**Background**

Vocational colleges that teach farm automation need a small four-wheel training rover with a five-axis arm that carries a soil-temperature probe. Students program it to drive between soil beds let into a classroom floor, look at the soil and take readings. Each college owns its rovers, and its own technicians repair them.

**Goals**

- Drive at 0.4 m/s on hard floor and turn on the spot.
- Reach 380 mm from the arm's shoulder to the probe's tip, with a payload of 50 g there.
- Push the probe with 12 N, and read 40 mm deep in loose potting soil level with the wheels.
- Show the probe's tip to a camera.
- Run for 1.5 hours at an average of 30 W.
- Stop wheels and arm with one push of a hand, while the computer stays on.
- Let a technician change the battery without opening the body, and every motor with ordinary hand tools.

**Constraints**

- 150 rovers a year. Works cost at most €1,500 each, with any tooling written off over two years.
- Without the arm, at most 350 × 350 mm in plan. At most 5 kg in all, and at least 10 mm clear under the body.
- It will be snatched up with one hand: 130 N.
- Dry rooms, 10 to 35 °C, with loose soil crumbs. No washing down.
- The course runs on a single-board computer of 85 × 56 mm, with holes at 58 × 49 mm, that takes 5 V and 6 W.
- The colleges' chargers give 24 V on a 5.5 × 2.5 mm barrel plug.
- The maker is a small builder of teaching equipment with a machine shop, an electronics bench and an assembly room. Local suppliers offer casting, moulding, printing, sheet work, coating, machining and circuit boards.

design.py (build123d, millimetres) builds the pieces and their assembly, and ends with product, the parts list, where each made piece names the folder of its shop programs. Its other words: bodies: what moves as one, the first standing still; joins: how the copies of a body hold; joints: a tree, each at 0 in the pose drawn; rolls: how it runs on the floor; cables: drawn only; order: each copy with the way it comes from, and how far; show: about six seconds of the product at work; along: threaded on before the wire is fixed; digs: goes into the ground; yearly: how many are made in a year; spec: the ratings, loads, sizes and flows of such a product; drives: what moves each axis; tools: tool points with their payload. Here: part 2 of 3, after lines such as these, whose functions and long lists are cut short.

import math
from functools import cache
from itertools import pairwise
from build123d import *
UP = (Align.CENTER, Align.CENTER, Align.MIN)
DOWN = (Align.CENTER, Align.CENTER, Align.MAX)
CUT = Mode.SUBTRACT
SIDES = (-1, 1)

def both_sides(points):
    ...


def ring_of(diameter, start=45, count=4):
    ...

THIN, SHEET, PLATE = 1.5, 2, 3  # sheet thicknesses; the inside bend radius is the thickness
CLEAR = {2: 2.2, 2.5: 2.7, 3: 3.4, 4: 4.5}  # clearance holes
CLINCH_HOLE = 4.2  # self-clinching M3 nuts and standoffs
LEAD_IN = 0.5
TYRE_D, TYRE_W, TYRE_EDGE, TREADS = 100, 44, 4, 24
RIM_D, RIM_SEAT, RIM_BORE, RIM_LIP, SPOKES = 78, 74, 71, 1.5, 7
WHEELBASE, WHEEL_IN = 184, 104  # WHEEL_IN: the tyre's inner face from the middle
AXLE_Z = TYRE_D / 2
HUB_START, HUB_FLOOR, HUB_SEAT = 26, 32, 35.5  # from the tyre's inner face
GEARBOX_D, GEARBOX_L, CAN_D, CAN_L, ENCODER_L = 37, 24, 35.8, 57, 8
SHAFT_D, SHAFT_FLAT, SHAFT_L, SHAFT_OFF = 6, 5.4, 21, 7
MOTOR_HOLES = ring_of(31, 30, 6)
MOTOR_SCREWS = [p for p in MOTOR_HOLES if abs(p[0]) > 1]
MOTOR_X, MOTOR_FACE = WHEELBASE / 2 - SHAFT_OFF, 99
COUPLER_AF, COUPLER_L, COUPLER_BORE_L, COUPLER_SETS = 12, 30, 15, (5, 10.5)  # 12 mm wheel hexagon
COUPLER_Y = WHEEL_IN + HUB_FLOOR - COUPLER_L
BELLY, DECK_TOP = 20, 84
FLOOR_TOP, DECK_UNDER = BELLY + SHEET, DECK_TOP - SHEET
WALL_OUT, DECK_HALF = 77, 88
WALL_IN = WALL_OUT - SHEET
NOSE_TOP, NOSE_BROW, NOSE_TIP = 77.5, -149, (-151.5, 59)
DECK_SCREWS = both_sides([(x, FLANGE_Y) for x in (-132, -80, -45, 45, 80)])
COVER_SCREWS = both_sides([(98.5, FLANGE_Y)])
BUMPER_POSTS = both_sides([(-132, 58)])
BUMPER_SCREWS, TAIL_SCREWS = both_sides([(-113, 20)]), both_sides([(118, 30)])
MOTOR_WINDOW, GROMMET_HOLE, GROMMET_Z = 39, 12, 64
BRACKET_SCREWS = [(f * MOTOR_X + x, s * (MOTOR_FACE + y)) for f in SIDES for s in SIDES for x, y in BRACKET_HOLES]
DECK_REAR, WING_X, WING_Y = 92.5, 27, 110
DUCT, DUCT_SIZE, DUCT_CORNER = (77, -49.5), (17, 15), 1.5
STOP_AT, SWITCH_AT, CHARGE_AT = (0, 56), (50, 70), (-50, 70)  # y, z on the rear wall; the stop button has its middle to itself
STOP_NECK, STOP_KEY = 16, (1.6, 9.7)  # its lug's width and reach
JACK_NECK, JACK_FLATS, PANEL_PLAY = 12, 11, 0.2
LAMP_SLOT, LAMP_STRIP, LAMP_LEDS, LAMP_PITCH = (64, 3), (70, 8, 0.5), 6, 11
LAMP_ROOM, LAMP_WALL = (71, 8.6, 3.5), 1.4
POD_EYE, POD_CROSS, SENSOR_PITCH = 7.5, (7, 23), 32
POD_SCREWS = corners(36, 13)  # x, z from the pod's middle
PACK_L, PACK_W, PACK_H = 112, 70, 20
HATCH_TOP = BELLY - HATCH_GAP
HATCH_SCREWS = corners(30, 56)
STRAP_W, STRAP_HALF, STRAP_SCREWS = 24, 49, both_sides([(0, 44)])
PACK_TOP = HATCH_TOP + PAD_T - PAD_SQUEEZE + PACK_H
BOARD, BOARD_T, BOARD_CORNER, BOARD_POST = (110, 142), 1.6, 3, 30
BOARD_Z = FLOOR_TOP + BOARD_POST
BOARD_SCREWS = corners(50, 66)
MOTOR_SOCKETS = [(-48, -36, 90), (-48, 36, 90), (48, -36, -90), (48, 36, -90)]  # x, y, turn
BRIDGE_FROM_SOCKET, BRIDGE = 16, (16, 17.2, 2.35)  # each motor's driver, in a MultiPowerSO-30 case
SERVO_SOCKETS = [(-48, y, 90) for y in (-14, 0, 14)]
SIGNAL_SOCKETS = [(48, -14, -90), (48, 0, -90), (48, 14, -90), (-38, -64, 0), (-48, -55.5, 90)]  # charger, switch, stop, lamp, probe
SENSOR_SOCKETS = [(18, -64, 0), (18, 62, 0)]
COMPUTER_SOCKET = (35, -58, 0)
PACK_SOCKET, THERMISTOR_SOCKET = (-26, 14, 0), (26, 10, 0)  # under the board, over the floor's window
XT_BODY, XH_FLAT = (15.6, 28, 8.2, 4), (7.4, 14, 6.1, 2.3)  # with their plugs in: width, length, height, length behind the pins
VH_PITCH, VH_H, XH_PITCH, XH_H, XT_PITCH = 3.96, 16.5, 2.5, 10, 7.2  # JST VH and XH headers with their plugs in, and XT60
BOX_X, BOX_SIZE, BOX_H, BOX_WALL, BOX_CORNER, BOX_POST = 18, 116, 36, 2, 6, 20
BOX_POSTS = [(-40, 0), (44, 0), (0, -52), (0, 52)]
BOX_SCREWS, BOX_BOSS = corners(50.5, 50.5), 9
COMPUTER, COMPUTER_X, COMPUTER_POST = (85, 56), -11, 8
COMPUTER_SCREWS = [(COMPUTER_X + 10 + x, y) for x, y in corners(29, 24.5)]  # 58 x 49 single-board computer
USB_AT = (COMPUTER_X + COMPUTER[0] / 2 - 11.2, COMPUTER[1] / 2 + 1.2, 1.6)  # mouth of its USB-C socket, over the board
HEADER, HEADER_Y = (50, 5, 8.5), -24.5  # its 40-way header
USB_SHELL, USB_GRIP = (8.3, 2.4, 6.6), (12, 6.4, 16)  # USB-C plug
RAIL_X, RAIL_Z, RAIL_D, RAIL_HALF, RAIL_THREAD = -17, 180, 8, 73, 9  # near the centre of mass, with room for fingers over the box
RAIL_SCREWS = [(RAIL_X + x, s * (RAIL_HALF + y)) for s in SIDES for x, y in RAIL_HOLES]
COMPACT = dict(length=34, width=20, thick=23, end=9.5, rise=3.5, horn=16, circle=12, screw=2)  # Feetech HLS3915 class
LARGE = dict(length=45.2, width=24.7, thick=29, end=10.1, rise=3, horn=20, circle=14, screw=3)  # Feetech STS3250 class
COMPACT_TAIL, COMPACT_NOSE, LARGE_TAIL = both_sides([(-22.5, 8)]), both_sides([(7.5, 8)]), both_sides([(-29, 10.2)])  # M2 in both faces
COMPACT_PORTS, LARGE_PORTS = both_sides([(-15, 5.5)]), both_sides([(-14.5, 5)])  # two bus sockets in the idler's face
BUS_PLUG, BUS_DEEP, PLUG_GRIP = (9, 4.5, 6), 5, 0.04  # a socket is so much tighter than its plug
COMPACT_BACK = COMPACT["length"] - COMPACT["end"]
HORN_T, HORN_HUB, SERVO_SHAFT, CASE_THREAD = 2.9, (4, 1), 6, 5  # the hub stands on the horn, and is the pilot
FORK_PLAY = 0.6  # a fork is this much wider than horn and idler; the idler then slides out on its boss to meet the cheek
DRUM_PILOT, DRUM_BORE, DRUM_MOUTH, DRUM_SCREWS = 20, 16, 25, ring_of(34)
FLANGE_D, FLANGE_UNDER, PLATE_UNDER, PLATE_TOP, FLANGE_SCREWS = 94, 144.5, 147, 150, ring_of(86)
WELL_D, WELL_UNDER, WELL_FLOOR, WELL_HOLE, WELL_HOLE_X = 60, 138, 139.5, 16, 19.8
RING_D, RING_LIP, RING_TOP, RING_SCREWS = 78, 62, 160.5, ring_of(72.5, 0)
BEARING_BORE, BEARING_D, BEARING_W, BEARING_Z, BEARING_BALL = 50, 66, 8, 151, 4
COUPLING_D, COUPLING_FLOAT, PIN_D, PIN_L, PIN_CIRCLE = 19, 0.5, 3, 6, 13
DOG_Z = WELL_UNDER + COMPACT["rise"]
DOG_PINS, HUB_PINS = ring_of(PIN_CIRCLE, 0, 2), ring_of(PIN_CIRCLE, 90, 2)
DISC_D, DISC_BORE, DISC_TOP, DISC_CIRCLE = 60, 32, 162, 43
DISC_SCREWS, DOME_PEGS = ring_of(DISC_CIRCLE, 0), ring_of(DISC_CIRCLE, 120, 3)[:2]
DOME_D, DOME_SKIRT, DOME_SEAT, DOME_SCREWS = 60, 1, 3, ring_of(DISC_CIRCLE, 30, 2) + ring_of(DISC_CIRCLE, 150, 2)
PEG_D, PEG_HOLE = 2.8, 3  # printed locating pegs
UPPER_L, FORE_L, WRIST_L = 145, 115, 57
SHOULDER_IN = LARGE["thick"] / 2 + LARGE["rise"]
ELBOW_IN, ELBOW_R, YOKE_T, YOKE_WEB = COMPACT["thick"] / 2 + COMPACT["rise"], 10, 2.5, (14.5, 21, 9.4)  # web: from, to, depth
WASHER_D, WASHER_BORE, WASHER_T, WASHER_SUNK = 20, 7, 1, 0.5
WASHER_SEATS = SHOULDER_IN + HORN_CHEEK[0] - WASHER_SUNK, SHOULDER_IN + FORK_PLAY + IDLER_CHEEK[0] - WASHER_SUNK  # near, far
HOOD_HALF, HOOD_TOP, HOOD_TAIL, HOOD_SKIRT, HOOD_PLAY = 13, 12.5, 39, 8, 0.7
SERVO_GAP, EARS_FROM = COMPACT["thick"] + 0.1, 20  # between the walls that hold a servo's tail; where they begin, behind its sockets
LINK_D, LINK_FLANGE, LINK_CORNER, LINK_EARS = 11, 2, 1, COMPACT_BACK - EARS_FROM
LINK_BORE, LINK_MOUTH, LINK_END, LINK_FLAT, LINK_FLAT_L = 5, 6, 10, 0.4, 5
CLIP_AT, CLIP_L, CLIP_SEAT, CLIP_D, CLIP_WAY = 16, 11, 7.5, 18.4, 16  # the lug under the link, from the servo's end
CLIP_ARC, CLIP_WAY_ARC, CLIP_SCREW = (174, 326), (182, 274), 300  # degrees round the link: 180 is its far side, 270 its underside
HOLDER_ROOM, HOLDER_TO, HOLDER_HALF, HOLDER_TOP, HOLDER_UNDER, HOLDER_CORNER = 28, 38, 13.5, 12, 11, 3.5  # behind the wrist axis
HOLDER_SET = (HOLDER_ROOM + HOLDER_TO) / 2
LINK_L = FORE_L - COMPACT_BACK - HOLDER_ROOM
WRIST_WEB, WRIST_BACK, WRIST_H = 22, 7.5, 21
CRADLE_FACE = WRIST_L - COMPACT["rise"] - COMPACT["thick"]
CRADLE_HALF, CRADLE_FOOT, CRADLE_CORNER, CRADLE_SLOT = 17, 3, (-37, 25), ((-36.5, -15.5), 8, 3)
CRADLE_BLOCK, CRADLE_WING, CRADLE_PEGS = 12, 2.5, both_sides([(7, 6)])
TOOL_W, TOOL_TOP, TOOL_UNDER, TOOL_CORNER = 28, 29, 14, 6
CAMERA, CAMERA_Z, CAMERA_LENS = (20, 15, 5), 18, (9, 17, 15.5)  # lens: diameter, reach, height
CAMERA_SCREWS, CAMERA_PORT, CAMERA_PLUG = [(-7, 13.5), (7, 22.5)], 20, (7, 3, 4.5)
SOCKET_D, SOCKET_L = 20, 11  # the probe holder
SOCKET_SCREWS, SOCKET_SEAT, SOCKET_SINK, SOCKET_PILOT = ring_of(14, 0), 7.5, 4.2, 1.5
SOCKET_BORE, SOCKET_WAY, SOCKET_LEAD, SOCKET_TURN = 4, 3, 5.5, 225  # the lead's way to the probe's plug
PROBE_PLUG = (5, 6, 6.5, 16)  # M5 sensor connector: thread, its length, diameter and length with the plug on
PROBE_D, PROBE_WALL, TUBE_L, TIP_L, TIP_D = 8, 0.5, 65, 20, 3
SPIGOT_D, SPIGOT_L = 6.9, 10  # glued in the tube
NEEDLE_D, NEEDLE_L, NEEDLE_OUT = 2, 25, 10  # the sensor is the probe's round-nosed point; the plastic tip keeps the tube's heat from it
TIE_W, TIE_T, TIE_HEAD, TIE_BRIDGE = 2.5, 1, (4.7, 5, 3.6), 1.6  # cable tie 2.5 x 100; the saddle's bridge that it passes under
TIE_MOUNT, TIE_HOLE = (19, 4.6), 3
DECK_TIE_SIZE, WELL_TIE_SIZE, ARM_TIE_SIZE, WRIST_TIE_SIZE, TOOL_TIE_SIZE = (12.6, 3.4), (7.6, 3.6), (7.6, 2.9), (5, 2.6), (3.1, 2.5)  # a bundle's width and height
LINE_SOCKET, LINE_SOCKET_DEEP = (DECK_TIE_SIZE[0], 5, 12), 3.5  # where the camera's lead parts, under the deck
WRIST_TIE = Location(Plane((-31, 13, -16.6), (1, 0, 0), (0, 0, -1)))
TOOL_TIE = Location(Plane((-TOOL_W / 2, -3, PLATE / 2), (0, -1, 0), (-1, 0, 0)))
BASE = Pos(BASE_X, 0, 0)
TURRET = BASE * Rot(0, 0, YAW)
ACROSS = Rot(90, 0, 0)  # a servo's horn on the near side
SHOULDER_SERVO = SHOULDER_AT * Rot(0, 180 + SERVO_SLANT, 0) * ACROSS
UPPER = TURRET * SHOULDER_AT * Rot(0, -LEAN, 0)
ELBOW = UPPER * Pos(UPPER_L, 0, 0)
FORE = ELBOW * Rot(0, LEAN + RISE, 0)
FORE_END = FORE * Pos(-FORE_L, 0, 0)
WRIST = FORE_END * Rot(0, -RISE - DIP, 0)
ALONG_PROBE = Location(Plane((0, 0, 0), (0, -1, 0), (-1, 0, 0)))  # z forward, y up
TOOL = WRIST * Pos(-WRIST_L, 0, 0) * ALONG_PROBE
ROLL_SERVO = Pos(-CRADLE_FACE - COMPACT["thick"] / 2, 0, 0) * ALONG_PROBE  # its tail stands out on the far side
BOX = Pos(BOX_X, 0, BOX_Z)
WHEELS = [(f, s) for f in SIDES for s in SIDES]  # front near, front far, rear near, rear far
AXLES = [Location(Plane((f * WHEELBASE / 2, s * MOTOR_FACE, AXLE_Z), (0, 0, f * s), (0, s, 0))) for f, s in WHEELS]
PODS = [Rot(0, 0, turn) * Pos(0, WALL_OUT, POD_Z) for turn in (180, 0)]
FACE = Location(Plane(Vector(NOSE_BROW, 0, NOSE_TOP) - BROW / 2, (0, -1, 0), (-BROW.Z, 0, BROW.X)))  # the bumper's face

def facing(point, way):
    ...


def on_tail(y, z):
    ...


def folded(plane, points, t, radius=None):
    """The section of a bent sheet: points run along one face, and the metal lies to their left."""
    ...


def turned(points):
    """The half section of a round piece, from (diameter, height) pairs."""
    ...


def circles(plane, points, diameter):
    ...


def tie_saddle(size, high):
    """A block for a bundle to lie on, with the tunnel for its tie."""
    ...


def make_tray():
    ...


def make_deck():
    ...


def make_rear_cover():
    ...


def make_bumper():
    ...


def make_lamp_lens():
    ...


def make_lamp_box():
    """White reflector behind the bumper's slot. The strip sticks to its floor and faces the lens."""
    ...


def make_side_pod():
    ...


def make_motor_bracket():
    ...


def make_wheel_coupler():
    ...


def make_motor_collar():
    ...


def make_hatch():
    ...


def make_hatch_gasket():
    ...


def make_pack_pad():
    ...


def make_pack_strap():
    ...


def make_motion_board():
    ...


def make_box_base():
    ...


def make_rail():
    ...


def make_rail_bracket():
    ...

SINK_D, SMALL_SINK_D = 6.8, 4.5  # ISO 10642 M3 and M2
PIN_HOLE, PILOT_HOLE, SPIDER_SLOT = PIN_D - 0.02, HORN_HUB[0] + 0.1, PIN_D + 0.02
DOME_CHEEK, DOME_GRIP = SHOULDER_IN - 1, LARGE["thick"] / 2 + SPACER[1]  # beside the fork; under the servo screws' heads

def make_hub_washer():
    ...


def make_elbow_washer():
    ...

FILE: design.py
def make_elbow_hood():
    """A roof, and a skirt on the near side; the far side stays open for the servo's plugs."""
    front, ears, nose, half = -COMPACT_BACK - LINK_FLANGE, 0.2 - EARS_FROM, COMPACT["end"] + 1, COMPACT["width"] / 2 + 0.2
    with BuildPart() as hood:
        with BuildSketch(Plane.XZ.offset(HOOD_HALF)) as skirt:
            Polygon((ears, -half), (nose, -half), (nose + 1.5, HOOD_SKIRT - 2), (HOOD_TAIL, HOOD_SKIRT), (HOOD_TAIL, half), (ears, half), align=None)
            fillet(skirt.vertices().sort_by_distance((nose, -half))[0], 2.5)
            Circle(COMPACT["horn"] / 2 + HOOD_PLAY, mode=CUT)
            with Locations(*COMPACT_NOSE):
                Circle(CLEAR[2] / 2 + 0.1, mode=CUT)
        extrude(amount=COMPACT["thick"] / 2 - HOOD_HALF)
        with Locations((front, 0, half)):
            Box(HOOD_TAIL - front, 2 * HOOD_HALF, HOOD_TOP - half, align=(Align.MIN, Align.CENTER, Align.MIN))
    return hood.part


LINK_STEP, LINK_FIT, EAR_LEAD_IN = LINK_L - (HOLDER_TO - HOLDER_ROOM), LINK_END - 0.03, 0.4
LINK_OUTSIDE = [(LINK_D, LINK_FLANGE), (LINK_D, LINK_STEP), (LINK_FIT, LINK_STEP), (LINK_FIT, LINK_L - 0.3), (LINK_FIT - 0.6, LINK_L)]
LINK_SCREWS = [(y, -COMPACT_BACK - x) for x, y in COMPACT_TAIL]
CLIP_AXIS = Rot(0, 0, CLIP_SCREW) * Rot(0, 90, 0)  # z outward along the clip's screw


def make_forearm_link():
    with BuildPart() as link:
        with BuildSketch(Plane.XY.offset(-LINK_EARS)):
            RectangleRounded(2 * HOOD_HALF, COMPACT["width"], LINK_CORNER)
        extrude(amount=LINK_EARS + LINK_FLANGE)
        with BuildSketch(Plane.XZ):  # two ears take the servo's tail between them
            half = [(SERVO_GAP / 2, 0), (SERVO_GAP / 2, EAR_LEAD_IN - LINK_EARS), (SERVO_GAP / 2 + EAR_LEAD_IN, -LINK_EARS)]
            Polygon(*half, *[(-x, z) for x, z in half[::-1]], align=None)
        extrude(amount=COMPACT["width"], both=True, mode=CUT)
        extrude(circles(Plane.YZ, LINK_SCREWS, CLEAR[2]), HOOD_HALF, both=True, mode=CUT)
        revolve(turned([(0, LINK_FLANGE), *LINK_OUTSIDE, (0, LINK_L)]), Axis.Z)
        with Locations((0, 0, LINK_L)):
            CounterSinkHole(LINK_BORE / 2, LINK_MOUTH / 2, LINK_L, 60)
        with Locations((0, LINK_FLAT - LINK_END / 2, (LINK_STEP + LINK_L) / 2)):
            Box(LINK_END, 2, LINK_FLAT_L, align=(Align.CENTER, Align.MAX, Align.CENTER), mode=CUT)  # flat for the set screw
        extrude(circles(Plane(Pos(0, 0, CLIP_AT) * CLIP_AXIS), [(0, 0)], 2), LINK_D, mode=CUT)  # M2 for the clip
    return link.part


def make_lead_clip():
    """Holds the hand's three leads side by side against the link: the ribbon with its three cores, the camera's and the probe's."""
    with BuildPart() as clip:
        for outer, (start, end), mode in ((CLIP_D, CLIP_ARC, Mode.ADD), (CLIP_WAY, CLIP_WAY_ARC, CUT)):
            with BuildSketch(Plane.XZ.rotated((0, 0, start))):
                with Locations((LINK_D / 2, 0)):
                    Rectangle((outer - LINK_D) / 2, CLIP_L, align=(Align.MIN, Align.CENTER))
            revolve(axis=Axis.Z, revolution_arc=end - start, mode=mode)
        with Locations(CLIP_AXIS * Pos(0, 0, CLIP_D / 2)):
            CounterBoreHole(CLEAR[2] / 2 + 0.1, 2.2, CLIP_D / 2 - CLIP_SEAT, CLIP_D / 2)
    return clip.part


def make_wrist_holder():
    with BuildPart() as holder:
        with Locations((EARS_FROM, 0, -HOLDER_UNDER)):
            Box(HOLDER_TO - EARS_FROM, 2 * HOLDER_HALF, HOLDER_UNDER + HOLDER_TOP, align=(Align.MIN, Align.CENTER, Align.MIN))
        with BuildSketch(Plane.XY.offset(COMPACT["width"] / 2)) as room:
            half = [(EARS_FROM, SERVO_GAP / 2 + EAR_LEAD_IN), (EARS_FROM + EAR_LEAD_IN, SERVO_GAP / 2), (HOLDER_ROOM, SERVO_GAP / 2)]
            Polygon(*half, *[(x, -y) for x, y in half[::-1]], align=None)
            fillet(room.vertices().group_by(Axis.X)[-1], HOLDER_CORNER)
        extrude(amount=-HOLDER_TO, dir=(0, 0, 1), mode=CUT)
        with Locations(facing((HOLDER_TO, 0, 0), (1, 0, 0))):
            CounterSinkHole(LINK_END / 2, LINK_END / 2 + 0.3, HOLDER_TO - HOLDER_ROOM, 90)
        extrude(circles(Plane.XZ, [(-x, z) for x, z in COMPACT_TAIL], CLEAR[2]), HOLDER_HALF, both=True, mode=CUT)
        extrude(circles(Plane.XY, [(HOLDER_SET, 0)], 3), -HOLDER_UNDER, mode=CUT)  # M3 set screw
    return holder.part


WEB_SCREWS = [(-x, y) for x, y in COMPACT_NOSE]  # y, z in the wrist bracket's web


def make_wrist_bracket():
    far_in = ELBOW_IN + FORK_PLAY
    with BuildPart() as bracket:
        outline = [(WRIST_BACK, -ELBOW_IN), (-WRIST_WEB, -ELBOW_IN), (-WRIST_WEB, far_in), (WRIST_BACK, far_in)]
        extrude(folded(Plane.XY, outline, THIN), WRIST_H / 2, both=True)
        fillet(bracket.edges().filter_by(Axis.Y).group_by(Axis.X)[-1], 1)
        extrude(circles(Plane.XZ, ring_of(COMPACT["circle"]), CLEAR[2]), far_in + THIN, both=True, mode=CUT)
        with BuildSketch(Plane.XZ):  # the horn's hub runs up this slot and stops on the axis
            SlotCenterPoint((WRIST_BACK / 2, 0), (0, 0), PILOT_HOLE)
        extrude(amount=ELBOW_IN + THIN, mode=CUT)
        extrude(circles(Plane.YZ.offset(-WRIST_WEB), WEB_SCREWS, CLEAR[2]), -THIN, mode=CUT)
        extrude(circles(Plane.YZ.offset(-WRIST_WEB), CRADLE_PEGS, PEG_HOLE), -THIN, mode=CUT)
    return bracket.part


def make_cradle():
    back, near, under = -WRIST_WEB - THIN, -ELBOW_IN - THIN, -COMPACT["width"] / 2 - 0.2
    seat = Plane(ROLL_SERVO).offset(-COMPACT["thick"] / 2)
    with BuildPart() as cradle:
        with BuildSketch(Plane.XY.offset(under)):  # a block on the web, and a thin wing behind the servo's tail
            wing = CRADLE_WING - CRADLE_FACE
            Polygon((back, near), (back, CRADLE_BLOCK), (wing, CRADLE_BLOCK), (wing, COMPACT_BACK + 0.5), (-CRADLE_FACE, COMPACT_BACK + 0.5), (-CRADLE_FACE, -CRADLE_HALF - 1), align=None)
        extrude(amount=WRIST_H / 2 - under)
        with BuildSketch(Plane.XY.offset(under)):
            half = [(back, -near), CRADLE_CORNER, (2 - WRIST_L, CRADLE_HALF - 7)]
            Polygon(*half, *[(x, -y) for x, y in half[::-1]], align=None)
            with Locations(CRADLE_SLOT[0]):
                SlotOverall(*CRADLE_SLOT[1:], mode=CUT)
        extrude(amount=-CRADLE_FOOT)
        extrude(circles(seat, [(0, 0)], SERVO_SHAFT + 0.3), -COMPACT["rise"] - 0.3, mode=CUT)  # pilot for the idler's boss
        with BuildSketch(seat):
            with Locations(COMPACT_PORTS[0]):
                Rectangle(BUS_PLUG[0] + 0.6, BUS_PLUG[1] + 0.6)
            with Locations(*COMPACT_TAIL, *COMPACT_NOSE):
                Circle(CLEAR[2] / 2 + 0.1)
        extrude(amount=-CRADLE_FACE - back, mode=CUT)
        extrude(circles(Plane.YZ.offset(back), CRADLE_PEGS, PEG_D), THIN)
        with Locations(WRIST_TIE):
            add(tie_saddle(WRIST_TIE_SIZE, 4))
    return cradle.part


TOOL_TIE_HOLE = (TIE_HOLE - TOOL_W / 2, TOOL_TIE.position.Y)


def make_tool_plate():
    with BuildPart() as plate:
        with BuildSketch():
            with Locations((0, (TOOL_TOP - TOOL_UNDER) / 2)):
                Rectangle(TOOL_W, TOOL_TOP + TOOL_UNDER)
            chamfer(vertices().group_by(Axis.Y)[0], TOOL_CORNER)
            fillet(vertices(), 1)
            for spots, d in (([(0, 0)], PILOT_HOLE), (CAMERA_SCREWS, CLEAR[2]), (SOCKET_SCREWS, 2), ([TOOL_TIE_HOLE], TIE_HOLE)):  # M2 for the probe holder
                with Locations(*spots):
                    Circle(d / 2, mode=CUT)
        extrude(amount=PLATE)
        with Locations(*[(x, y, PLATE) for x, y in ring_of(COMPACT["circle"])]):
            CounterSinkHole(CLEAR[2] / 2, SMALL_SINK_D / 2, PLATE, 90)
    return plate.part


SOCKET_BEHIND = [(HORN_HUB[0] - 0.6, -SOCKET_PILOT), (HORN_HUB[0], 0.3 - SOCKET_PILOT), (HORN_HUB[0], 0)]
SOCKET_OUTSIDE = [(SOCKET_D, 0), (SOCKET_D, SOCKET_L - LEAD_IN), (SOCKET_D - 2 * LEAD_IN, SOCKET_L), (SPIGOT_D, SOCKET_L),
                  (SPIGOT_D, SOCKET_L + SPIGOT_L - LEAD_IN), (SPIGOT_D - 1, SOCKET_L + SPIGOT_L)]
SOCKET_FLOOR = SOCKET_LEAD - SOCKET_WAY / 2 - 0.5
SOCKET_MOUTH = Rot(0, 0, SOCKET_TURN) * facing((SOCKET_D / 2, 0, SOCKET_LEAD), (1, 0, 0))


def make_probe_holder():
    with BuildPart() as holder:
        bore = [(SOCKET_BORE, SOCKET_L + SPIGOT_L), (SOCKET_BORE, SOCKET_FLOOR), (0, SOCKET_FLOOR - 0.3 * SOCKET_BORE)]
        revolve(turned([(0, -SOCKET_PILOT), *SOCKET_BEHIND, *SOCKET_OUTSIDE, *bore]), Axis.Z)
        with Locations(*[(x, y, SOCKET_L) for x, y in SOCKET_SCREWS]):
            CounterBoreHole(CLEAR[2] / 2, SOCKET_SINK / 2, SOCKET_L - SOCKET_SEAT, SOCKET_L)
        with Locations(SOCKET_MOUTH):
            CounterBoreHole(SOCKET_WAY / 2, PROBE_PLUG[0] / 2, PROBE_PLUG[1], SOCKET_D / 2)  # M5 x 0.5
    return holder.part


def make_probe_tube():
    with BuildPart() as tube:
        with BuildSketch():
            Circle(PROBE_D / 2)
            Circle(PROBE_D / 2 - PROBE_WALL, mode=CUT)
        extrude(amount=TUBE_L)
    return tube.part


TIP_OUTSIDE = [(SPIGOT_D - 1, -SPIGOT_L), (SPIGOT_D, LEAD_IN - SPIGOT_L), (SPIGOT_D, 0), (PROBE_D, 0), (PROBE_D, 1), (TIP_D, TIP_L)]
TIP_BORE, TIP_BORE_END, NEEDLE_HOLE = 3, 4, NEEDLE_D + 0.1


def make_probe_tip():
    with BuildPart() as tip:
        revolve(turned([(TIP_BORE, -SPIGOT_L), *TIP_OUTSIDE, (NEEDLE_HOLE, TIP_L), (NEEDLE_HOLE, TIP_BORE_END + 0.3 * (TIP_BORE - NEEDLE_HOLE)), (TIP_BORE, TIP_BORE_END)]), Axis.Z)
    return tip.part


# ---------------------------------------------------------------- bought units
def make_tyre():
    with BuildPart() as tyre:
        with BuildSketch(Plane.XZ):
            Polygon((RIM_D / 2, 0), (TYRE_D / 2, 0), (TYRE_D / 2, TYRE_W), (RIM_D / 2, TYRE_W), (RIM_D / 2, TYRE_W - RIM_LIP), (RIM_SEAT / 2, TYRE_W - RIM_LIP),
                    (RIM_SEAT / 2, RIM_LIP), (RIM_D / 2, RIM_LIP), align=None)
            fillet(vertices().group_by(Axis.X)[-1], TYRE_EDGE)
        revolve(axis=Axis.Z)
        with PolarLocations(TYRE_D / 2, TREADS, 180 / TREADS):
            with Locations(*[Location((0, 0, TYRE_W / 2 + side * 9), (side * 30, 0, 0)) for side in SIDES]):
                Box(1.8, 1.2, 16, mode=CUT)
    return tyre.part


def make_rim():
    fork, spread = 17, math.radians(90 / SPOKES)
    with BuildPart() as rim:
        revolve(turned([(0, HUB_SEAT - 3), (RIM_BORE + 1, TYRE_W - 6), (RIM_BORE + 1, TYRE_W - 0.5), (40, TYRE_W - 1.5), (18, TYRE_W - 4), (0, TYRE_W - 4)]), Axis.Z)
        with BuildSketch() as spoke:
            SlotCenterPoint((fork / 2, 0), (fork, 0), 4.4)
            for side in SIDES:
                end = Vector(RIM_D / 2, 0).rotate(Axis.Z, side * math.degrees(spread))
                SlotCenterPoint((end + Vector(fork - 2, 0)) / 2, end, 2.8)
        with BuildSketch() as star:
            with PolarLocations(0, SPOKES):
                add(spoke.sketch)
        extrude(star.sketch, TYRE_W, mode=Mode.INTERSECT)
        revolve(turned([(RIM_BORE, 0), (RIM_D, 0), (RIM_D, RIM_LIP), (RIM_SEAT, RIM_LIP), (RIM_SEAT, TYRE_W - RIM_LIP), (RIM_D, TYRE_W - RIM_LIP), (RIM_D, TYRE_W), (RIM_BORE, TYRE_W)]), Axis.Z)
        with Locations((0, 0, HUB_START)):
            Cylinder(9.5, TYRE_W - 3.5 - HUB_START, align=UP)
        with BuildSketch(Plane.XY.offset(HUB_START)):
            RegularPolygon(COUPLER_AF / 2 + 0.05, 6, major_radius=False)
        extrude(amount=HUB_FLOOR - HUB_START, mode=CUT)
        with Locations((0, 0, TYRE_W)):
            CounterBoreHole(2.15, 5.5, TYRE_W - HUB_SEAT)
    return rim.part


def make_gear_motor():
    end = -GEARBOX_L - CAN_L
    with BuildPart() as motor:
        with Locations((0, -SHAFT_OFF, 0)):
            Cylinder(GEARBOX_D / 2, GEARBOX_L, align=DOWN)
            Cylinder(CAN_D / 2, -end, align=DOWN)
            with Locations(*MOTOR_HOLES):
                Cylinder(1.5, 4, align=DOWN, mode=CUT)
            with Locations((0, 0, end)):
                Cylinder(7, ENCODER_L, align=DOWN)  # the encoder's magnet
            with Locations((0, 0, end - 2.4)):
                Cylinder(CAN_D / 2 - 1, 1.6, align=DOWN)  # its board
        Cylinder(6, 6, align=UP)
        Cylinder(SHAFT_D / 2 + 0.03, 12, mode=CUT)
    return motor.part


def make_motor_shaft():
    with BuildPart() as shaft:
        with Locations((0, 0, -5.9)):
            Cylinder(SHAFT_D / 2, SHAFT_L + 5.9, align=UP)
        chamfer(shaft.edges().group_by(Axis.Z)[-1], LEAD_IN)
        with Locations((0, SHAFT_FLAT - SHAFT_D / 2, SHAFT_L - 12)):
            Box(SHAFT_D, SHAFT_D, 12, align=(Align.CENTER, Align.MIN, Align.MIN), mode=CUT)
    return shaft.part


def keyed_plug(size, less=0):
    """A plug's housing on z = 0; two cut corners key it."""
    with BuildPart() as plug:
        Box(size[0] - less, size[1] - less, size[2], align=UP)
        chamfer(plug.edges().filter_by(Axis.Z).group_by(Axis.Y)[0], size[1] / 4)
    return plug.part


def bus_port(size, at, turn=0):
    """The floor of a socket in a servo's idler face, z outward."""
    return Pos(*at, BUS_DEEP - size["thick"] / 2) * Rot(180, 0, turn)


def servo_case(size, screws, ports, turn, corner):
    """The output's axis is z, the horn is on top, and the long end lies toward -x."""
    half = size["thick"] / 2
    with BuildPart() as case:
        with BuildSketch():
            with Locations((size["end"] - size["length"] / 2, 0)):
                RectangleRounded(size["length"], size["width"], corner)
        extrude(amount=half, both=True)
        extrude(circles(Plane.XY, [(0, 0)], SERVO_SHAFT + 0.06), half, mode=CUT)
        extrude(circles(Plane.XY.offset(-half), [(0, 0)], SERVO_SHAFT), -size["rise"])  # the idler's boss
        for side in SIDES:
            extrude(circles(Plane.XY.offset(side * half), screws, 2), -side * CASE_THREAD, mode=CUT)
        with Locations(*[bus_port(size, at, turn) for at in ports]):
            add(keyed_plug(BUS_PLUG, PLUG_GRIP), mode=CUT)
    return case.part


def make_compact_servo():
    return servo_case(COMPACT, COMPACT_TAIL + COMPACT_NOSE, COMPACT_PORTS, 0, 2)


def make_large_servo():
    return servo_case(LARGE, LARGE_TAIL, LARGE_PORTS, 90, 3)


def servo_disc(size, face, driven):
    """The horn with its hub and splined shaft, or the idler that runs on the case's boss."""
    with BuildPart() as disc:
        with Locations((0, 0, face)):
            Cylinder(size["horn"] / 2, HORN_T, align=DOWN)
        chamfer(disc.edges().group_by(Axis.Z)[-1], LEAD_IN)
        extrude(circles(Plane.XY.offset(face), ring_of(size["circle"]), size["screw"]), -HORN_T, mode=CUT)
        if driven:
            revolve(turned([(0, 0.1), (SERVO_SHAFT, 0.1), (SERVO_SHAFT, face), (HORN_HUB[0], face), (HORN_HUB[0], face + HORN_HUB[1]), (0, face + HORN_HUB[1])]), Axis.Z)
        else:
            extrude(circles(Plane.XY, [(0, 0)], SERVO_SHAFT + 0.06), face, mode=CUT)
    return disc.part


def make_compact_output():
    return servo_disc(COMPACT, ELBOW_IN, True)


def make_compact_idler():
    return servo_disc(COMPACT, ELBOW_IN + FORK_PLAY, False)


def make_large_output():
    return servo_disc(LARGE, SHOULDER_IN, True)


def make_large_idler():
    return servo_disc(LARGE, SHOULDER_IN + FORK_PLAY, False)


BALL_CIRCLE, RACE_GAP, SEAL_T, SEAL_SUNK, SEAL_GRIP = (BEARING_BORE + BEARING_D) / 2, 0.6 * BEARING_BALL, 0.8, 0.4, 0.3


def bearing_race(bore, outer):
    with BuildPart() as race:
        with BuildSketch(Plane.XZ):
            with Locations(((bore + outer) / 4, BEARING_W / 2)):
                Rectangle((outer - bore) / 2, BEARING_W)
            chamfer(vertices(), 0.3)
            with Locations((BALL_CIRCLE / 2, BEARING_W / 2)):
                Circle(BEARING_BALL * 0.52, mode=CUT)
        revolve(axis=Axis.Z)
    return race.part


def make_outer_race():
    return bearing_race(BALL_CIRCLE + RACE_GAP, BEARING_D)


def make_inner_race():
    return bearing_race(BEARING_BORE, BALL_CIRCLE - RACE_GAP)


def make_balls():
    with BuildPart() as balls:
        revolve(turned([(BALL_CIRCLE - 1.4, 3.2), (BALL_CIRCLE + 1.4, 3.2), (BALL_CIRCLE + 1.4, 6.4), (BALL_CIRCLE - 1.4, 6.4)]), Axis.Z)  # the cage
        with Locations((0, 0, BEARING_W / 2)):
            with PolarLocations(BALL_CIRCLE / 2, 26):
                Sphere(BEARING_BALL / 2)
    return balls.part


def make_bearing_seal():
    """Drawn free: it sits tight in the outer race, and its lip presses on the inner one."""
    inner, outer = BALL_CIRCLE - RACE_GAP - SEAL_GRIP, BALL_CIRCLE + RACE_GAP + SEAL_GRIP / 3
    with BuildPart() as seal:
        revolve(turned([(inner, 0), (outer, 0), (outer, SEAL_T), (inner + 1, SEAL_T), (inner, SEAL_T / 2)]), Axis.Z)
    return seal.part


def make_pack():
    with BuildPart() as pack:
        Box(PACK_L, PACK_W, PACK_H, align=DOWN)
        fillet(pack.edges().filter_by(Axis.X), 4)
    return pack.part


USB_MOUTH = Location(Plane((*USB_AT[:2], BOARD_T + USB_AT[2]), (1, 0, 0), (0, 1, 0)))


def make_computer():
    with BuildPart() as computer:
        with BuildSketch():
            with Locations((COMPUTER_X, 0)):
                RectangleRounded(*COMPUTER, 3)
            with Locations(*COMPUTER_SCREWS):
                Circle(CLEAR[2.5] / 2, mode=CUT)
        extrude(amount=BOARD_T)
        with Locations((COMPUTER_X + 10, HEADER_Y, BOARD_T)):
            Box(*HEADER, align=UP)  # 40-way header, which takes its 5 V
        with Locations(USB_MOUTH):  # the USB-C socket is thus free, and runs as a host port
            Box(USB_SHELL[0] + 0.7, 2 * USB_AT[2], USB_SHELL[2] + 0.8, align=DOWN)
        with BuildSketch(Plane(USB_MOUTH)):
            SlotOverall(USB_SHELL[0] - PLUG_GRIP, USB_SHELL[1] - PLUG_GRIP)
        extrude(amount=-USB_SHELL[2], mode=CUT)
    return computer.part


def make_usb_plug():
    with BuildPart() as plug:
        with BuildSketch():
            SlotOverall(*USB_SHELL[:2])
        extrude(amount=-USB_SHELL[2])
        with BuildSketch():
            RectangleRounded(*USB_GRIP[:2], 2.5)
        extrude(amount=USB_GRIP[2])
    return plug.part


def make_computer_ports():
    front = COMPUTER_X - COMPUTER[0] / 2 - 2
    with BuildPart() as ports:
        for y, wide, high, mouths in ((-18, 16, 13.5, [(12, 9, 6)]), (1, 14.5, 15.5, [(12.4, 5, 4), (12.4, 5, 12)]), (19, 14.5, 15.5, [(12.4, 5, 4), (12.4, 5, 12)])):
            with Locations((front, y, 0)):  # RJ45 and two pairs of USB A
                Box(18, wide, high, align=(Align.MIN, Align.CENTER, Align.MIN))
                for w, h, z in mouths:
                    with Locations((0, 0, z)):
                        Box(18, w, h, mode=CUT)
        with Locations((front + 17, 0, 0)):
            Box(2, 50, 1, align=UP)
    return ports.part


def make_computer_cooler():
    with BuildPart() as cooler:
        Box(40, 34, 12, align=UP)
        with Locations((0, 0, 3)):
            with GridLocations(0, 4, 1, 8):
                Box(40, 2.4, 9, align=UP, mode=CUT)
    return cooler.part


CAMERA_SOCKET = Location(Plane((CAMERA_PLUG[2] - 1 - CAMERA[0] / 2, CAMERA_PORT, CAMERA[2] / 2), (0, 1, 0), (-1, 0, 0)))


def make_camera():
    wide, high, thick = CAMERA
    lens, reach, z = CAMERA_LENS
    with BuildPart() as camera:
        with BuildSketch():
            with Locations((0, CAMERA_Z)):
                RectangleRounded(wide, high, 2)
        extrude(amount=thick)
        with Locations((0, z, 0)):
            Cylinder(lens / 2 - 0.5, reach, align=UP)
        with Locations((0, z, reach)):
            Cylinder(lens / 2 + 1, 3, align=DOWN)
            Cylinder(lens / 2 - 2, 1.5, align=DOWN, mode=CUT)
        extrude(circles(Plane.XY, CAMERA_SCREWS, 2), 4, mode=CUT)
        with Locations(CAMERA_SOCKET):
            add(keyed_plug(CAMERA_PLUG, PLUG_GRIP), mode=CUT)
    return camera.part


LINE_PORT = Location(Plane((LINE_SOCKET[2] / 2 - LINE_SOCKET_DEEP, 0, LINE_SOCKET[1] / 2), (0, 1, 0), (1, 0, 0)))  # the socket's floor, over its tie mount


def make_camera_socket():
    with BuildPart() as line_socket:
        with BuildSketch(Plane(LINE_PORT).offset(LINE_SOCKET_DEEP)):
            RectangleRounded(*LINE_SOCKET[:2], 1)
        extrude(amount=-LINE_SOCKET[2])
        with Locations(LINE_PORT):
            add(keyed_plug(CAMERA_PLUG, PLUG_GRIP), mode=CUT)
    return line_socket.part


def make_soil_sensor():
    with BuildPart() as sensor:
        with BuildSketch(Plane.XZ):
            with BuildLine():
                Polyline((0, 0), (0, -NEEDLE_L), (NEEDLE_D / 2, -NEEDLE_L), (NEEDLE_D / 2, -NEEDLE_D / 2))
                CenterArc((0, -NEEDLE_D / 2), NEEDLE_D / 2, 0, 90)  # a full round nose, which doesn't pierce skin
            make_face()
        revolve(axis=Axis.Z)
    return sensor.part


def make_probe_plug():
    thread, deep, d, long = PROBE_PLUG
    with BuildPart() as plug:
        revolve(turned([(0, 1.5 - deep), (thread, 1.5 - deep), (thread, 0), (d, 0), (d, 2), (thread, 2), (thread, 3), (d, 3), (d, long - 5), (3, long), (0, long)]), Axis.Z)
    return plug.part


def make_range_sensor():
    with BuildPart() as sensor:
        with Locations((0, 0, -5)):
            Box(SENSOR_PITCH + 8, 14, BOARD_T, align=DOWN)
        with Locations((-SENSOR_PITCH / 2, 0, 0), (SENSOR_PITCH / 2, 0, 0)):
            Cylinder(2.75, 5, align=DOWN)
            Cylinder(1.5, 5 + BOARD_T, align=DOWN, mode=CUT)
        Box(9, 9, 5, align=DOWN)
    return sensor.part


def make_lamp_strip():
    with BuildPart() as strip:
        Box(*LAMP_STRIP, align=UP)
        with GridLocations(LAMP_PITCH, 0, LAMP_LEDS, 1):
            Box(3.5, 2.8, LAMP_STRIP[2] + 1.9, align=UP)
    return strip.part


def make_wheel_driver():
    with BuildPart() as chip:
        Box(*BRIDGE, align=UP)
        chamfer(chip.edges().group_by(Axis.Z)[-1], LEAD_IN)
        Box(BRIDGE[0] + 3, BRIDGE[1] - 2.7, 0.3, align=UP)  # two rows of leads
    return chip.part


def socket(ways, pitch, deep, high):
    """A keyed header with its plug in."""
    with BuildPart() as plug:
        Box(ways * pitch + (0 if pitch > 3 else 2.4), deep, high, align=UP)
        with Locations((0, deep / 2, high / 2)):
            Box(pitch, 2, high / 2)  # the latch
    return plug.part


def flat_socket(wide, long, high, behind):
    """A keyed header that lies under the board, with its plug in."""
    with BuildPart() as plug:
        with Locations((0, behind, 0)):
            Box(wide, long, high, align=(Align.CENTER, Align.MAX, Align.MAX))
        chamfer(plug.edges().filter_by(Axis.Y).group_by(Axis.X)[0], 0.3 * high)
    return plug.part


STOP_D, STOP_H, STOP_DEEP, STOP_TAGS = 23, 17.5, 17, both_sides([(0, 3)])


def make_stop_body():
    with BuildPart() as body:
        Cylinder(10, 5, align=UP)
        Cylinder(STOP_NECK / 2, 9.5, align=DOWN)
        Box(STOP_KEY[1], STOP_KEY[0], SHEET - 0.2, align=(Align.MIN, Align.CENTER, Align.MAX))
        Cylinder(6.7, 5, align=UP, mode=CUT)
    return body.part


def make_stop_head():
    with BuildPart() as head:
        with Locations((0, 0, STOP_H)):
            Cylinder(STOP_D / 2, 8, align=DOWN)
        fillet(head.edges().group_by(Axis.Z)[-1], 6)
        with Locations((0, 0, 4.2)):
            Cylinder(6.56, 10, align=UP)
    return head.part


def make_stop_nut():
    with BuildPart() as nut:
        with BuildSketch(Plane.XY.offset(-SHEET)):
            Circle(10)
            with PolarLocations(10, 12):
                Circle(1, mode=CUT)
            Circle(STOP_NECK / 2, mode=CUT)
        extrude(amount=-4)
    return nut.part


def make_stop_contacts():
    with BuildPart() as contacts:
        with Locations((0, 0, -9.5)):
            Box(STOP_NECK, STOP_NECK, 4, align=DOWN)
        with Locations(*[(x, y, -STOP_DEEP) for x, y in STOP_TAGS]):
            Box(0.5, 2.8, 4, align=UP)
    return contacts.part

def make_main_switch():
    with BuildPart() as switch:
        Box(21, 15, 2, align=UP)
        Box(18.9, 12.7, 12.5, align=DOWN)
        with BuildSketch(Plane.XZ):
            Polygon((-8.3, 2), (8.3, 2), (8.3, 5), (0, 2.6), (-8.3, 2.4), align=None)  # the rocker
            Polygon((9.4, -SHEET + 0.6), (9.4, -8), (10.15, -SHEET - 0.9), align=None)  # snap wedges
            Polygon((-9.4, -SHEET + 0.6), (-10.15, -SHEET - 0.9), (-9.4, -8), align=None)
        extrude(amount=4, both=True)
        with Locations((0, 0, -12.5), (7, 0, -12.5)):
            Box(0.8, 4.8, 7.5, align=DOWN)
    return switch.part


JACK_PIN, JACK_MOUTH, JACK_DEEP, JACK_FLANGE, JACK_FLANGE_H = 2.45, 6.3, 10, 13.8, 2  # for a 5.5 x 2.5 barrel plug
JACK_L, JACK_NUT, JACK_NUT_H, JACK_TAG = 14, 14, 4.3, (2.2, 0.4, 4.5)


def make_charge_socket():
    with BuildPart() as body:
        Cylinder(JACK_NECK / 2, JACK_L, align=DOWN)
        Box(JACK_NECK, JACK_FLATS, 2 * JACK_L, mode=Mode.INTERSECT)  # two flats keep it from turning
        Cylinder(JACK_FLANGE / 2, JACK_FLANGE_H, align=UP)
        chamfer(body.edges().group_by(Axis.Z)[-1], 0.5)
        with Locations((0, 0, JACK_FLANGE_H)):
            Cylinder(JACK_MOUTH / 2, JACK_DEEP, align=DOWN, mode=CUT)
    return body.part


def make_charge_contacts():
    wide, thick, long = JACK_TAG
    with BuildPart() as metal:
        with Locations((0, 0, JACK_FLANGE_H - JACK_DEEP)):
            Cylinder(JACK_PIN / 2, JACK_DEEP - 1, align=UP)
        fillet(metal.edges().group_by(Axis.Z)[-1], 0.3 * JACK_PIN)
        for y in (0, -4, 4):  # centre pin, sleeve, switch
            with Locations((0, y, -JACK_L - long / 2)):
                Box(wide, thick, long)
            with Locations(Location((0, y, -JACK_L - 0.65 * long), (90, 0, 0))):
                Cylinder(0.28 * wide, 2, mode=CUT)
    return metal.part


def make_charge_nut():
    with BuildPart() as nut:
        with BuildSketch(Plane.XY.offset(-SHEET)):
            RegularPolygon(JACK_NUT / 2, 6, major_radius=False, rotation=30)
            Circle(JACK_NECK / 2 + 0.02, mode=CUT)
        extrude(amount=-JACK_NUT_H)
    return nut.part


def rubber_grommet(hole, bore, outer, panel, lip):
    with BuildPart() as grommet:
        with Locations((0, 0, lip / 2), (0, 0, -panel - lip / 2)):
            Cylinder(outer / 2, lip)
        fillet(grommet.edges(), 0.4 * lip)
        Cylinder(hole / 2, panel, align=DOWN)
        with Locations((0, 0, lip)):
            Cylinder(bore / 2, panel + 2 * lip, align=DOWN, mode=CUT)
        fillet(grommet.edges().filter_by(GeomType.CIRCLE).filter_by(lambda e: abs(e.radius - bore / 2) < 0.01), 0.2 * lip)
    return grommet.part


def make_duct_strip():
    """Edge strip, laid once round a duct."""
    wide, deep = DUCT_SIZE
    with BuildPart() as strip:
        with BuildSketch(Plane.XY.offset(-0.8)):
            RectangleRounded(wide + 3, deep + 3, DUCT_CORNER + 1.5)
            RectangleRounded(wide - 1.6, deep - 1.6, DUCT_CORNER - 0.8, mode=CUT)
        extrude(amount=SHEET + 1.6)
        with BuildSketch():
            Rectangle(2 * wide, 2 * deep)
            RectangleRounded(wide, deep, DUCT_CORNER, mode=CUT)
        extrude(amount=SHEET, mode=CUT)
    return strip.part


def make_tie_mount():
    wide, high = TIE_MOUNT
    with BuildPart() as mount:
        with Locations((0, 0, -high)):
            Box(wide, wide, 1.2, align=UP)
        add(tie_saddle(DECK_TIE_SIZE, high))
    return mount.part


def cable_tie(wide, high, bridge=TIE_BRIDGE):
    """Drawn tight round a saddle's bridge and the bundle that lies on it."""
    with BuildPart() as tie:
        with BuildSketch(Plane.YZ):
            with Locations((0, (high - bridge) / 2)):
                RectangleRounded(wide + 2 * TIE_T, high + bridge + 2 * TIE_T, 0.5 + TIE_T)
                RectangleRounded(wide, high + bridge, 0.5, mode=CUT)
        extrude(amount=TIE_W / 2, both=True)
        with Locations(Location((0, wide / 2, high - 1), (-90, 0, 0))):
            Box(*TIE_HEAD, align=UP)
    return tie.part


def post_thread(length):
    return length / 2 if length <= 20 else 8


@cache
def standoff(d, length, flats):
    with BuildPart() as post:
        Cylinder(0.59 * flats, length, align=UP)
        chamfer(post.edges().filter_by(GeomType.CIRCLE), 0.08 * flats)
        with BuildSketch():
            RegularPolygon(flats / 2, 6, major_radius=False, rotation=30)
        extrude(amount=length, mode=Mode.INTERSECT)
        with Locations((0, 0, 0), (0, 0, length - post_thread(length))):
            Cylinder(d / 2, post_thread(length), align=UP, mode=CUT)
    return post.part


# ---------------------------------------------------------------- standard parts
KEYS = {2: 1.5, 2.5: 2, 3: 2, 4: 2.5}


@cache
def screw(kind, d, length):
    with BuildPart() as bolt:
        top = {"ISO7380": 0.55 * d, "ISO4762": d, "ISO10642": 0, "ISO4026": 0}[kind]
        head = {"ISO7380": [(1.9 * d, 0), (1.9 * d, 0.08 * d), (1.5 * d, 0.35 * d), (0.8 * d, top)], "ISO4762": [(1.5 * d + 0.8 + 0.2 * (d > 2.5), 0), (1.5 * d + 0.8 + 0.2 * (d > 2.5), top)],
                "ISO10642": [(2.24 * d, 0)], "ISO4026": []}[kind]
        neck = -0.62 * d if kind == "ISO10642" else 0
        revolve(turned([(0, -length), (0.77 * d, -length), (d, 0.12 * d - length), (d, neck), *head, (0, top)]), Axis.Z)
        with BuildSketch(Plane.XY.offset(top)):
            RegularPolygon((d / 2 if kind == "ISO4026" else KEYS[d]) / 2, 6, major_radius=False)
        extrude(amount=-0.4 * d, mode=CUT)
    return bolt.part


@cache
def dowel_pin():
    with BuildPart() as pin:
        Cylinder(PIN_D / 2, PIN_L, align=UP)
        chamfer(pin.edges().filter_by(GeomType.CIRCLE), 0.3)
    return pin.part


@cache
def hexagon(flats, bore, length):
    with BuildPart() as nut:
        with BuildSketch():
            RegularPolygon(flats / 2, 6, major_radius=False)
            Circle(bore / 2, mode=CUT)
        extrude(amount=length)
    return nut.part


@cache
def sleeve(bore, *steps):
    """Round parts with a bore; steps: diameter, from, to."""
    with BuildPart() as part:
        revolve(turned([(bore, steps[0][1]), *[(d, z) for d, low, high in steps for z in (low, high)], (bore, steps[-1][2])]), Axis.Z)
    return part.part


# ---------------------------------------------------------------- where the fasteners sit
def seats(frame, points, z, way=1):
    """Places on a face of a frame, their +z toward the side that the head is on."""
    return [frame * facing((x, y, z), (0, 0, way)) for x, y in points]


def seats_across(frame, points, half, play=0):
    """The same places on the near side and on the far one."""
    return seats(frame, points, half) + seats(frame, points, -half - play, -1)


HERE = Location()
J1_SERVO = Pos(0, 0, WELL_UNDER - COMPACT["thick"] / 2)
J3_SERVO, J4_SERVO = FORE * ACROSS, FORE_END * Rot(0, 180, 0) * ACROSS
J2_SERVO, J5_SERVO = TURRET * SHOULDER_SERVO, WRIST * ROLL_SERVO
LINK = FORE * Pos(-COMPACT_BACK, 0, 0) * ALONG_PROBE
STOP_PANEL = on_tail(*STOP_AT)
BUS_PLUGS = [BASE * J1_SERVO * bus_port(COMPACT, COMPACT_PORTS[0]), J2_SERVO * bus_port(LARGE, LARGE_PORTS[1], 90),
             *[servo * bus_port(COMPACT, at) for servo in (J3_SERVO, J4_SERVO) for at in COMPACT_PORTS], J5_SERVO * bus_port(COMPACT, COMPACT_PORTS[0])]
SPACERS = seats_across(J2_SERVO, LARGE_TAIL, LARGE["thick"] / 2)
NEAR_WASHER, FAR_WASHER = (UPPER * facing((0, side * seat, 0), (0, side, 0)) for side, seat in zip(SIDES, WASHER_SEATS))
POD_WALLS = [pod * Rot(-90, 0, 0) for pod in PODS]  # z outward from the tray's wall
POD_FACE = WING_Y - WALL_OUT
RAIL_BRACKETS = [Pos(RAIL_X, 0, DECK_TOP) * Rot(0, 0, turn) * Pos(0, RAIL_HALF, 0) for turn in (180, 0)]
BOX_POST_SPOTS = [(BOX_X + x, y) for x, y in BOX_POSTS]
COMPUTER_Z = SHEET + COMPUTER_POST


def on_board(x, y, turn, z=BOARD_T):
    return Pos(x, y, BOARD_Z + z) * Rot(0, 0, turn)


# Screws in metal threads, the set screws and wheel screws above all, go in with medium thread locker
FASTENERS = {  # name: standard part, places
    "Floor nut": ("CLINCH M3", seats(HERE, BRACKET_SCREWS, FLOOR_TOP)),
    "Hatch post": ("STANDOFF M3x3", seats(HERE, HATCH_SCREWS, FLOOR_TOP, -1)),
    "Flange nut": ("CLINCH M3", seats(HERE, DECK_SCREWS + COVER_SCREWS, DECK_UNDER - SHEET, -1)),
    "Wall nut": ("CLINCH M3", [p for wall in POD_WALLS for p in seats(wall, POD_SCREWS, -SHEET, -1)]),
    "Bumper nut": ("CLINCH M3", seats(HERE, BUMPER_SCREWS, FLOOR_TOP + THIN)),
    "Tail nut": ("CLINCH M3", seats(HERE, TAIL_SCREWS, FLOOR_TOP + SHEET)),
    "Rail nut": ("CLINCH M3", seats(HERE, RAIL_SCREWS, DECK_UNDER - SHEET, -1)),
    "Hatch nut": ("CLINCH M3", seats(HERE, STRAP_SCREWS, HATCH_TOP - SHEET, -1)),
    "Bumper post": ("STANDOFF M3x6", seats(HERE, BUMPER_POSTS, NOSE_TOP - THIN)),
    "Box insert": ("INSERT M3x4", seats(BOX, BOX_SCREWS, SHEET, -1)),
    "Motor screw": ("ISO7380 M3x6", [p for axle in AXLES for p in seats(axle * Pos(0, -SHAFT_OFF, 0), MOTOR_SCREWS, PLATE)]),
    "Bracket screw": ("ISO7380 M3x8", seats(HERE, BRACKET_SCREWS, BELLY - PLATE, -1)),
    "Coupler screw": ("ISO4026 M3x4", [axle * facing((0, SHAFT_FLAT - SHAFT_D / 2 + 4, COUPLER_Y - MOTOR_FACE + z), (0, 1, 0)) for axle in AXLES for z in COUPLER_SETS]),
    "Wheel washer": ("ISO7089 M4", [axle * Pos(0, 0, WHEEL_IN - MOTOR_FACE + HUB_SEAT) for axle in AXLES]),
    "Wheel screw": ("ISO7380 M4x12", [axle * Pos(0, 0, WHEEL_IN - MOTOR_FACE + HUB_SEAT + 0.8) for axle in AXLES]),
    "Floor screw": ("ISO7380 M3x6", seats(HERE, BUMPER_SCREWS + TAIL_SCREWS + BOARD_SCREWS, BELLY, -1)),
    "Pod screw": ("ISO7380 M3x6", [p for wall in POD_WALLS for p in seats(wall, POD_SCREWS, THIN)]),
    "Sensor screw": ("ISO7380 M3x6", [p for wall in POD_WALLS for p in seats(wall, [(-SENSOR_PITCH / 2, 0), (SENSOR_PITCH / 2, 0)], POD_FACE)]),
    "Board screw": ("ISO7380 M3x6", seats(HERE, BOARD_SCREWS, BOARD_Z + BOARD_T)),
    "Hatch screw": ("ISO7380 M3x6", seats(HERE, HATCH_SCREWS, HATCH_TOP - SHEET, -1)),
    "Strap screw": ("ISO7380 M3x6", seats(HERE, STRAP_SCREWS, HATCH_TOP + THIN)),
    "Deck screw": ("ISO7380 M3x6", seats(HERE, DECK_SCREWS + BUMPER_POSTS, DECK_TOP)),
    "Cover screw": ("ISO7380 M3x6", seats(HERE, COVER_SCREWS, DECK_TOP)),
    "Rail foot screw": ("ISO7380 M3x10", seats(HERE, RAIL_SCREWS, DECK_TOP + PLATE)),
    "Rail screw": ("ISO7380 M3x8", [facing((RAIL_X, s * (RAIL_HALF + PLATE), RAIL_Z), (0, s, 0)) for s in SIDES]),
    "Box post screw": ("ISO7380 M3x6", seats(BOX, BOX_POSTS, SHEET) + seats(HERE, BOX_POST_SPOTS, DECK_UNDER, -1)),
    "Box screw": ("ISO4017 M3x6", seats(BOX, BOX_SCREWS, 0, -1)),  # a spanner reaches these between box and deck
    "Computer screw": ("ISO7380 M2.5x5", seats(BOX, COMPUTER_SCREWS, 0, -1) + seats(BOX, COMPUTER_SCREWS, COMPUTER_Z + BOARD_T)),
    "Drum screw": ("ISO7380 M4x10", seats(BASE, DRUM_SCREWS, DECK_UNDER, -1)),
    "Base screw": ("ISO7380 M3x10", seats(BASE, FLANGE_SCREWS, PLATE_TOP)),
    "Base nut": ("ISO10511 M3", seats(BASE, FLANGE_SCREWS, FLANGE_UNDER, -1)),
    "Ring screw": ("ISO10642 M3x8", seats(BASE, RING_SCREWS, PLATE_UNDER, -1)),
    "Base servo screw": ("ISO7045 M2x5", seats(BASE, COMPACT_TAIL + COMPACT_NOSE, WELL_FLOOR)),
    "Horn screw": ("ISO10642 M2x6", seats(TURRET, ring_of(COMPACT["circle"]), DOG_Z + PLATE) + seats(TOOL, ring_of(COMPACT["circle"]), PLATE)),
    "Coupling pin": (f"ISO2338 {PIN_D}x{PIN_L}", seats(TURRET, DOG_PINS, DOG_Z) + seats(TURRET, HUB_PINS, BEARING_Z, -1)),
    "Disc screw": ("ISO10642 M3x10", seats(TURRET, DISC_SCREWS, DISC_TOP)),
    "Dome screw": ("ISO4762 M3x12", seats(TURRET, DOME_SCREWS, DISC_TOP + DOME_SEAT)),
    "Shoulder servo screw": ("ISO4762 M2x8", seats_across(J2_SERVO, LARGE_TAIL, DOME_GRIP)),
    "Shoulder screw": ("ISO7380 M3x8", seats(NEAR_WASHER, ring_of(LARGE["circle"]), WASHER_T)),
    "Idler screw": ("ISO7380 M3x6", seats(FAR_WASHER, ring_of(LARGE["circle"]), WASHER_T)),
    "Elbow screw": ("ISO7045 M2x6", seats_across(ELBOW * ACROSS, ring_of(COMPACT["circle"]), ELBOW_IN + YOKE_T + WASHER_T, FORK_PLAY)),
    "Hood screw": ("ISO7045 M2x5", seats(J3_SERVO, COMPACT_NOSE, HOOD_HALF)),
    "Link screw": ("ISO7045 M2x6", seats_across(J3_SERVO, COMPACT_TAIL, HOOD_HALF)),
    "Clip screw": ("ISO7045 M2x5", [LINK * Pos(0, 0, CLIP_AT) * CLIP_AXIS * Pos(0, 0, CLIP_SEAT)]),
    "Link set screw": ("ISO4026 M3x6", seats(FORE_END, [(HOLDER_SET, 0)], LINK_FLAT - LINK_END / 2 - 6, -1)),
    "Holder screw": ("ISO7045 M2x6", seats_across(J4_SERVO, COMPACT_TAIL, HOLDER_HALF)),
    "Wrist screw": ("ISO7045 M2x4", seats_across(WRIST * ACROSS, ring_of(COMPACT["circle"]), ELBOW_IN + THIN, FORK_PLAY)),
    "Cradle screw": ("ISO4762 M2x12", seats(J5_SERVO, COMPACT_NOSE, WRIST_WEB - CRADLE_FACE - COMPACT["thick"] / 2, -1)),
    "Wing screw": ("ISO7045 M2x6", seats(J5_SERVO, COMPACT_TAIL, -CRADLE_WING - COMPACT["thick"] / 2, -1)),
    "Tool screw": ("ISO4762 M2x10", seats(TOOL, SOCKET_SCREWS, PLATE + SOCKET_SEAT)),
    "Camera screw": ("ISO7045 M2x6", seats(TOOL, CAMERA_SCREWS, 0, -1)),
}


def standard(name):
    kind, size = name.split()
    d, _, length = size[1:].partition("x")
    if kind == "ISO2338":
        return dowel_pin()
    if kind == "CLINCH":
        return sleeve(3, (CLINCH_HOLE, -0.9, 0), (6.3, 0, 1.5))
    if kind == "STANDOFF":
        return sleeve(3, (CLINCH_HOLE, 0, float(length)))
    if kind == "INSERT":
        return sleeve(3, (4, -float(length), 0))
    if kind == "ISO7089":
        return sleeve(4.3, (9, 0, 0.8))
    if kind == "ISO10511":
        return hexagon(5.5, 3, 2.4) + sleeve(3, (5.2, 2.4, 4))
    if kind == "ISO4017":
        return hexagon(5.5, 3, 2) + sleeve(0, (3, -float(length), 2))
    if kind == "ISO7045":
        return sleeve(0, (2, -float(length), 0), (4, 0, 1.6))
    return screw(kind, float(d), float(length))


def fitted(name):
    part, places = FASTENERS[name]
    return [place * standard(part) for place in places]


if __name__ == "__main__":
    pod, bracket, coupler, rail_bracket, washer = make_side_pod(), make_motor_bracket(), make_wheel_coupler(), make_rail_bracket(), make_hub_washer()
    tyre, rim, motor, shaft, sensor, grommet = make_tyre(), make_rim(), make_gear_motor(), make_motor_shaft(), make_range_sensor(), rubber_grommet(GROMMET_HOLE, 8, 16, SHEET, 2)
    strip, seal, elbow_washer, driver = make_duct_strip(), make_bearing_seal(), make_elbow_washer(), make_wheel_driver()
    servo, output, idler, bus_plug = make_compact_servo(), make_compact_output(), make_compact_idler(), keyed_plug(BUS_PLUG)
    motor_socket, servo_socket = socket(6, VH_PITCH, 7, VH_H), socket(3, VH_PITCH, 7, VH_H)
    signal_socket, sensor_socket = socket(2, XH_PITCH, 5.7, XH_H), socket(4, XH_PITCH, 5.7, XH_H)
    collar, camera_plug, tie_mount, well_tie = make_motor_collar(), keyed_plug(CAMERA_PLUG), make_tie_mount(), cable_tie(*WELL_TIE_SIZE)
    wheel_at = Pos(0, 0, WHEEL_IN - MOTOR_FACE)
    assembly = Compound(children=[
        HERE * make_tray(),  # Tray-1
        Pos(0, 0, DECK_UNDER) * make_deck(),  # Deck-1
        HERE * make_rear_cover(),  # Rear cover-1
        HERE * make_bumper(),  # Bumper-1
        FACE * make_lamp_lens(),  # Lamp lens-1
        FACE * Pos(0, 0, -THIN) * make_lamp_box(),  # Lamp box-1
        FACE * Pos(0, 0, -THIN - LAMP_ROOM[2]) * make_lamp_strip(),  # Lamp strip-1
        *[place * pod for place in PODS],  # Side pod
        *[wall * Pos(0, 0, POD_FACE - THIN) * sensor for wall in POD_WALLS],  # Range sensor
        *[facing((0, s * WALL_OUT, GROMMET_Z), (0, s, 0)) * grommet for s in SIDES],  # Grommet
        *[Pos(f * MOTOR_X, s * MOTOR_FACE, AXLE_Z) * Rot(0, 0, 90 - 90 * s) * bracket for f, s in WHEELS],  # Motor bracket
        *[axle * motor for axle in AXLES],  # Gear motor
        *[facing((f * MOTOR_X, s * WALL_IN, AXLE_Z), (0, -s, 0)) * collar for f, s in WHEELS],  # Motor collar
        *[axle * shaft for axle in AXLES],  # Motor shaft
        *[axle * Pos(0, 0, COUPLER_Y - MOTOR_FACE) * coupler for axle in AXLES],  # Wheel coupler
        *[axle * wheel_at * rim for axle in AXLES],  # Rim
        *[axle * wheel_at * tyre for axle in AXLES],  # Tyre
        Pos(0, 0, HATCH_TOP - SHEET) * make_hatch(),  # Hatch-1
        Pos(0, 0, HATCH_TOP) * make_hatch_gasket(),  # Hatch gasket-1
        Pos(0, 0, HATCH_TOP) * make_pack_pad(),  # Pack pad-1
        Pos(0, 0, PACK_TOP) * make_pack(),  # Battery pack-1
        Pos(0, 0, HATCH_TOP) * make_pack_strap(),  # Pack strap-1
        *[Pos(x, y, FLOOR_TOP) * standoff(3, BOARD_POST, 5.5) for x, y in BOARD_SCREWS],  # Board post
        Pos(0, 0, BOARD_Z) * make_motion_board(),  # Motion board-1
        *[on_board(*spot) * motor_socket for spot in MOTOR_SOCKETS],  # Motor socket
        *[on_board(x - math.copysign(BRIDGE_FROM_SOCKET, x), y, 0) * driver for x, y, _ in MOTOR_SOCKETS],  # Wheel driver
        *[on_board(*spot) * servo_socket for spot in SERVO_SOCKETS],  # Servo socket
        *[on_board(*spot) * signal_socket for spot in SIGNAL_SOCKETS],  # Signal socket
        *[on_board(*spot) * sensor_socket for spot in SENSOR_SOCKETS],  # Sensor socket
        on_board(*COMPUTER_SOCKET) * socket(4, VH_PITCH, 7, VH_H),  # Computer socket-1
        on_board(*PACK_SOCKET, 0) * flat_socket(*XT_BODY),  # Pack socket-1
        on_board(*THERMISTOR_SOCKET, 0) * flat_socket(*XH_FLAT),  # Thermistor socket-1
        STOP_PANEL * make_stop_body(),  # Stop button body-1
        STOP_PANEL * make_stop_head(),  # Stop button head-1
        STOP_PANEL * make_stop_nut(),  # Stop button nut-1
        STOP_PANEL * make_stop_contacts(),  # Stop button contacts-1
        on_tail(*SWITCH_AT) * make_main_switch(),  # Main switch-1
        on_tail(*CHARGE_AT) * make_charge_socket(),  # Charge socket-1
        on_tail(*CHARGE_AT) * make_charge_contacts(),  # Charge socket contacts-1
        on_tail(*CHARGE_AT) * make_charge_nut(),  # Charge socket nut-1
        *[place * rail_bracket for place in RAIL_BRACKETS],  # Rail bracket
        facing((RAIL_X, -RAIL_HALF, RAIL_Z), (0, 1, 0)) * make_rail(),  # Rail-1
        *[Pos(x, y, DECK_TOP) * standoff(3, BOX_POST, 5.5) for x, y in BOX_POST_SPOTS],  # Box post
        BOX * make_box_base(),  # Box base-1
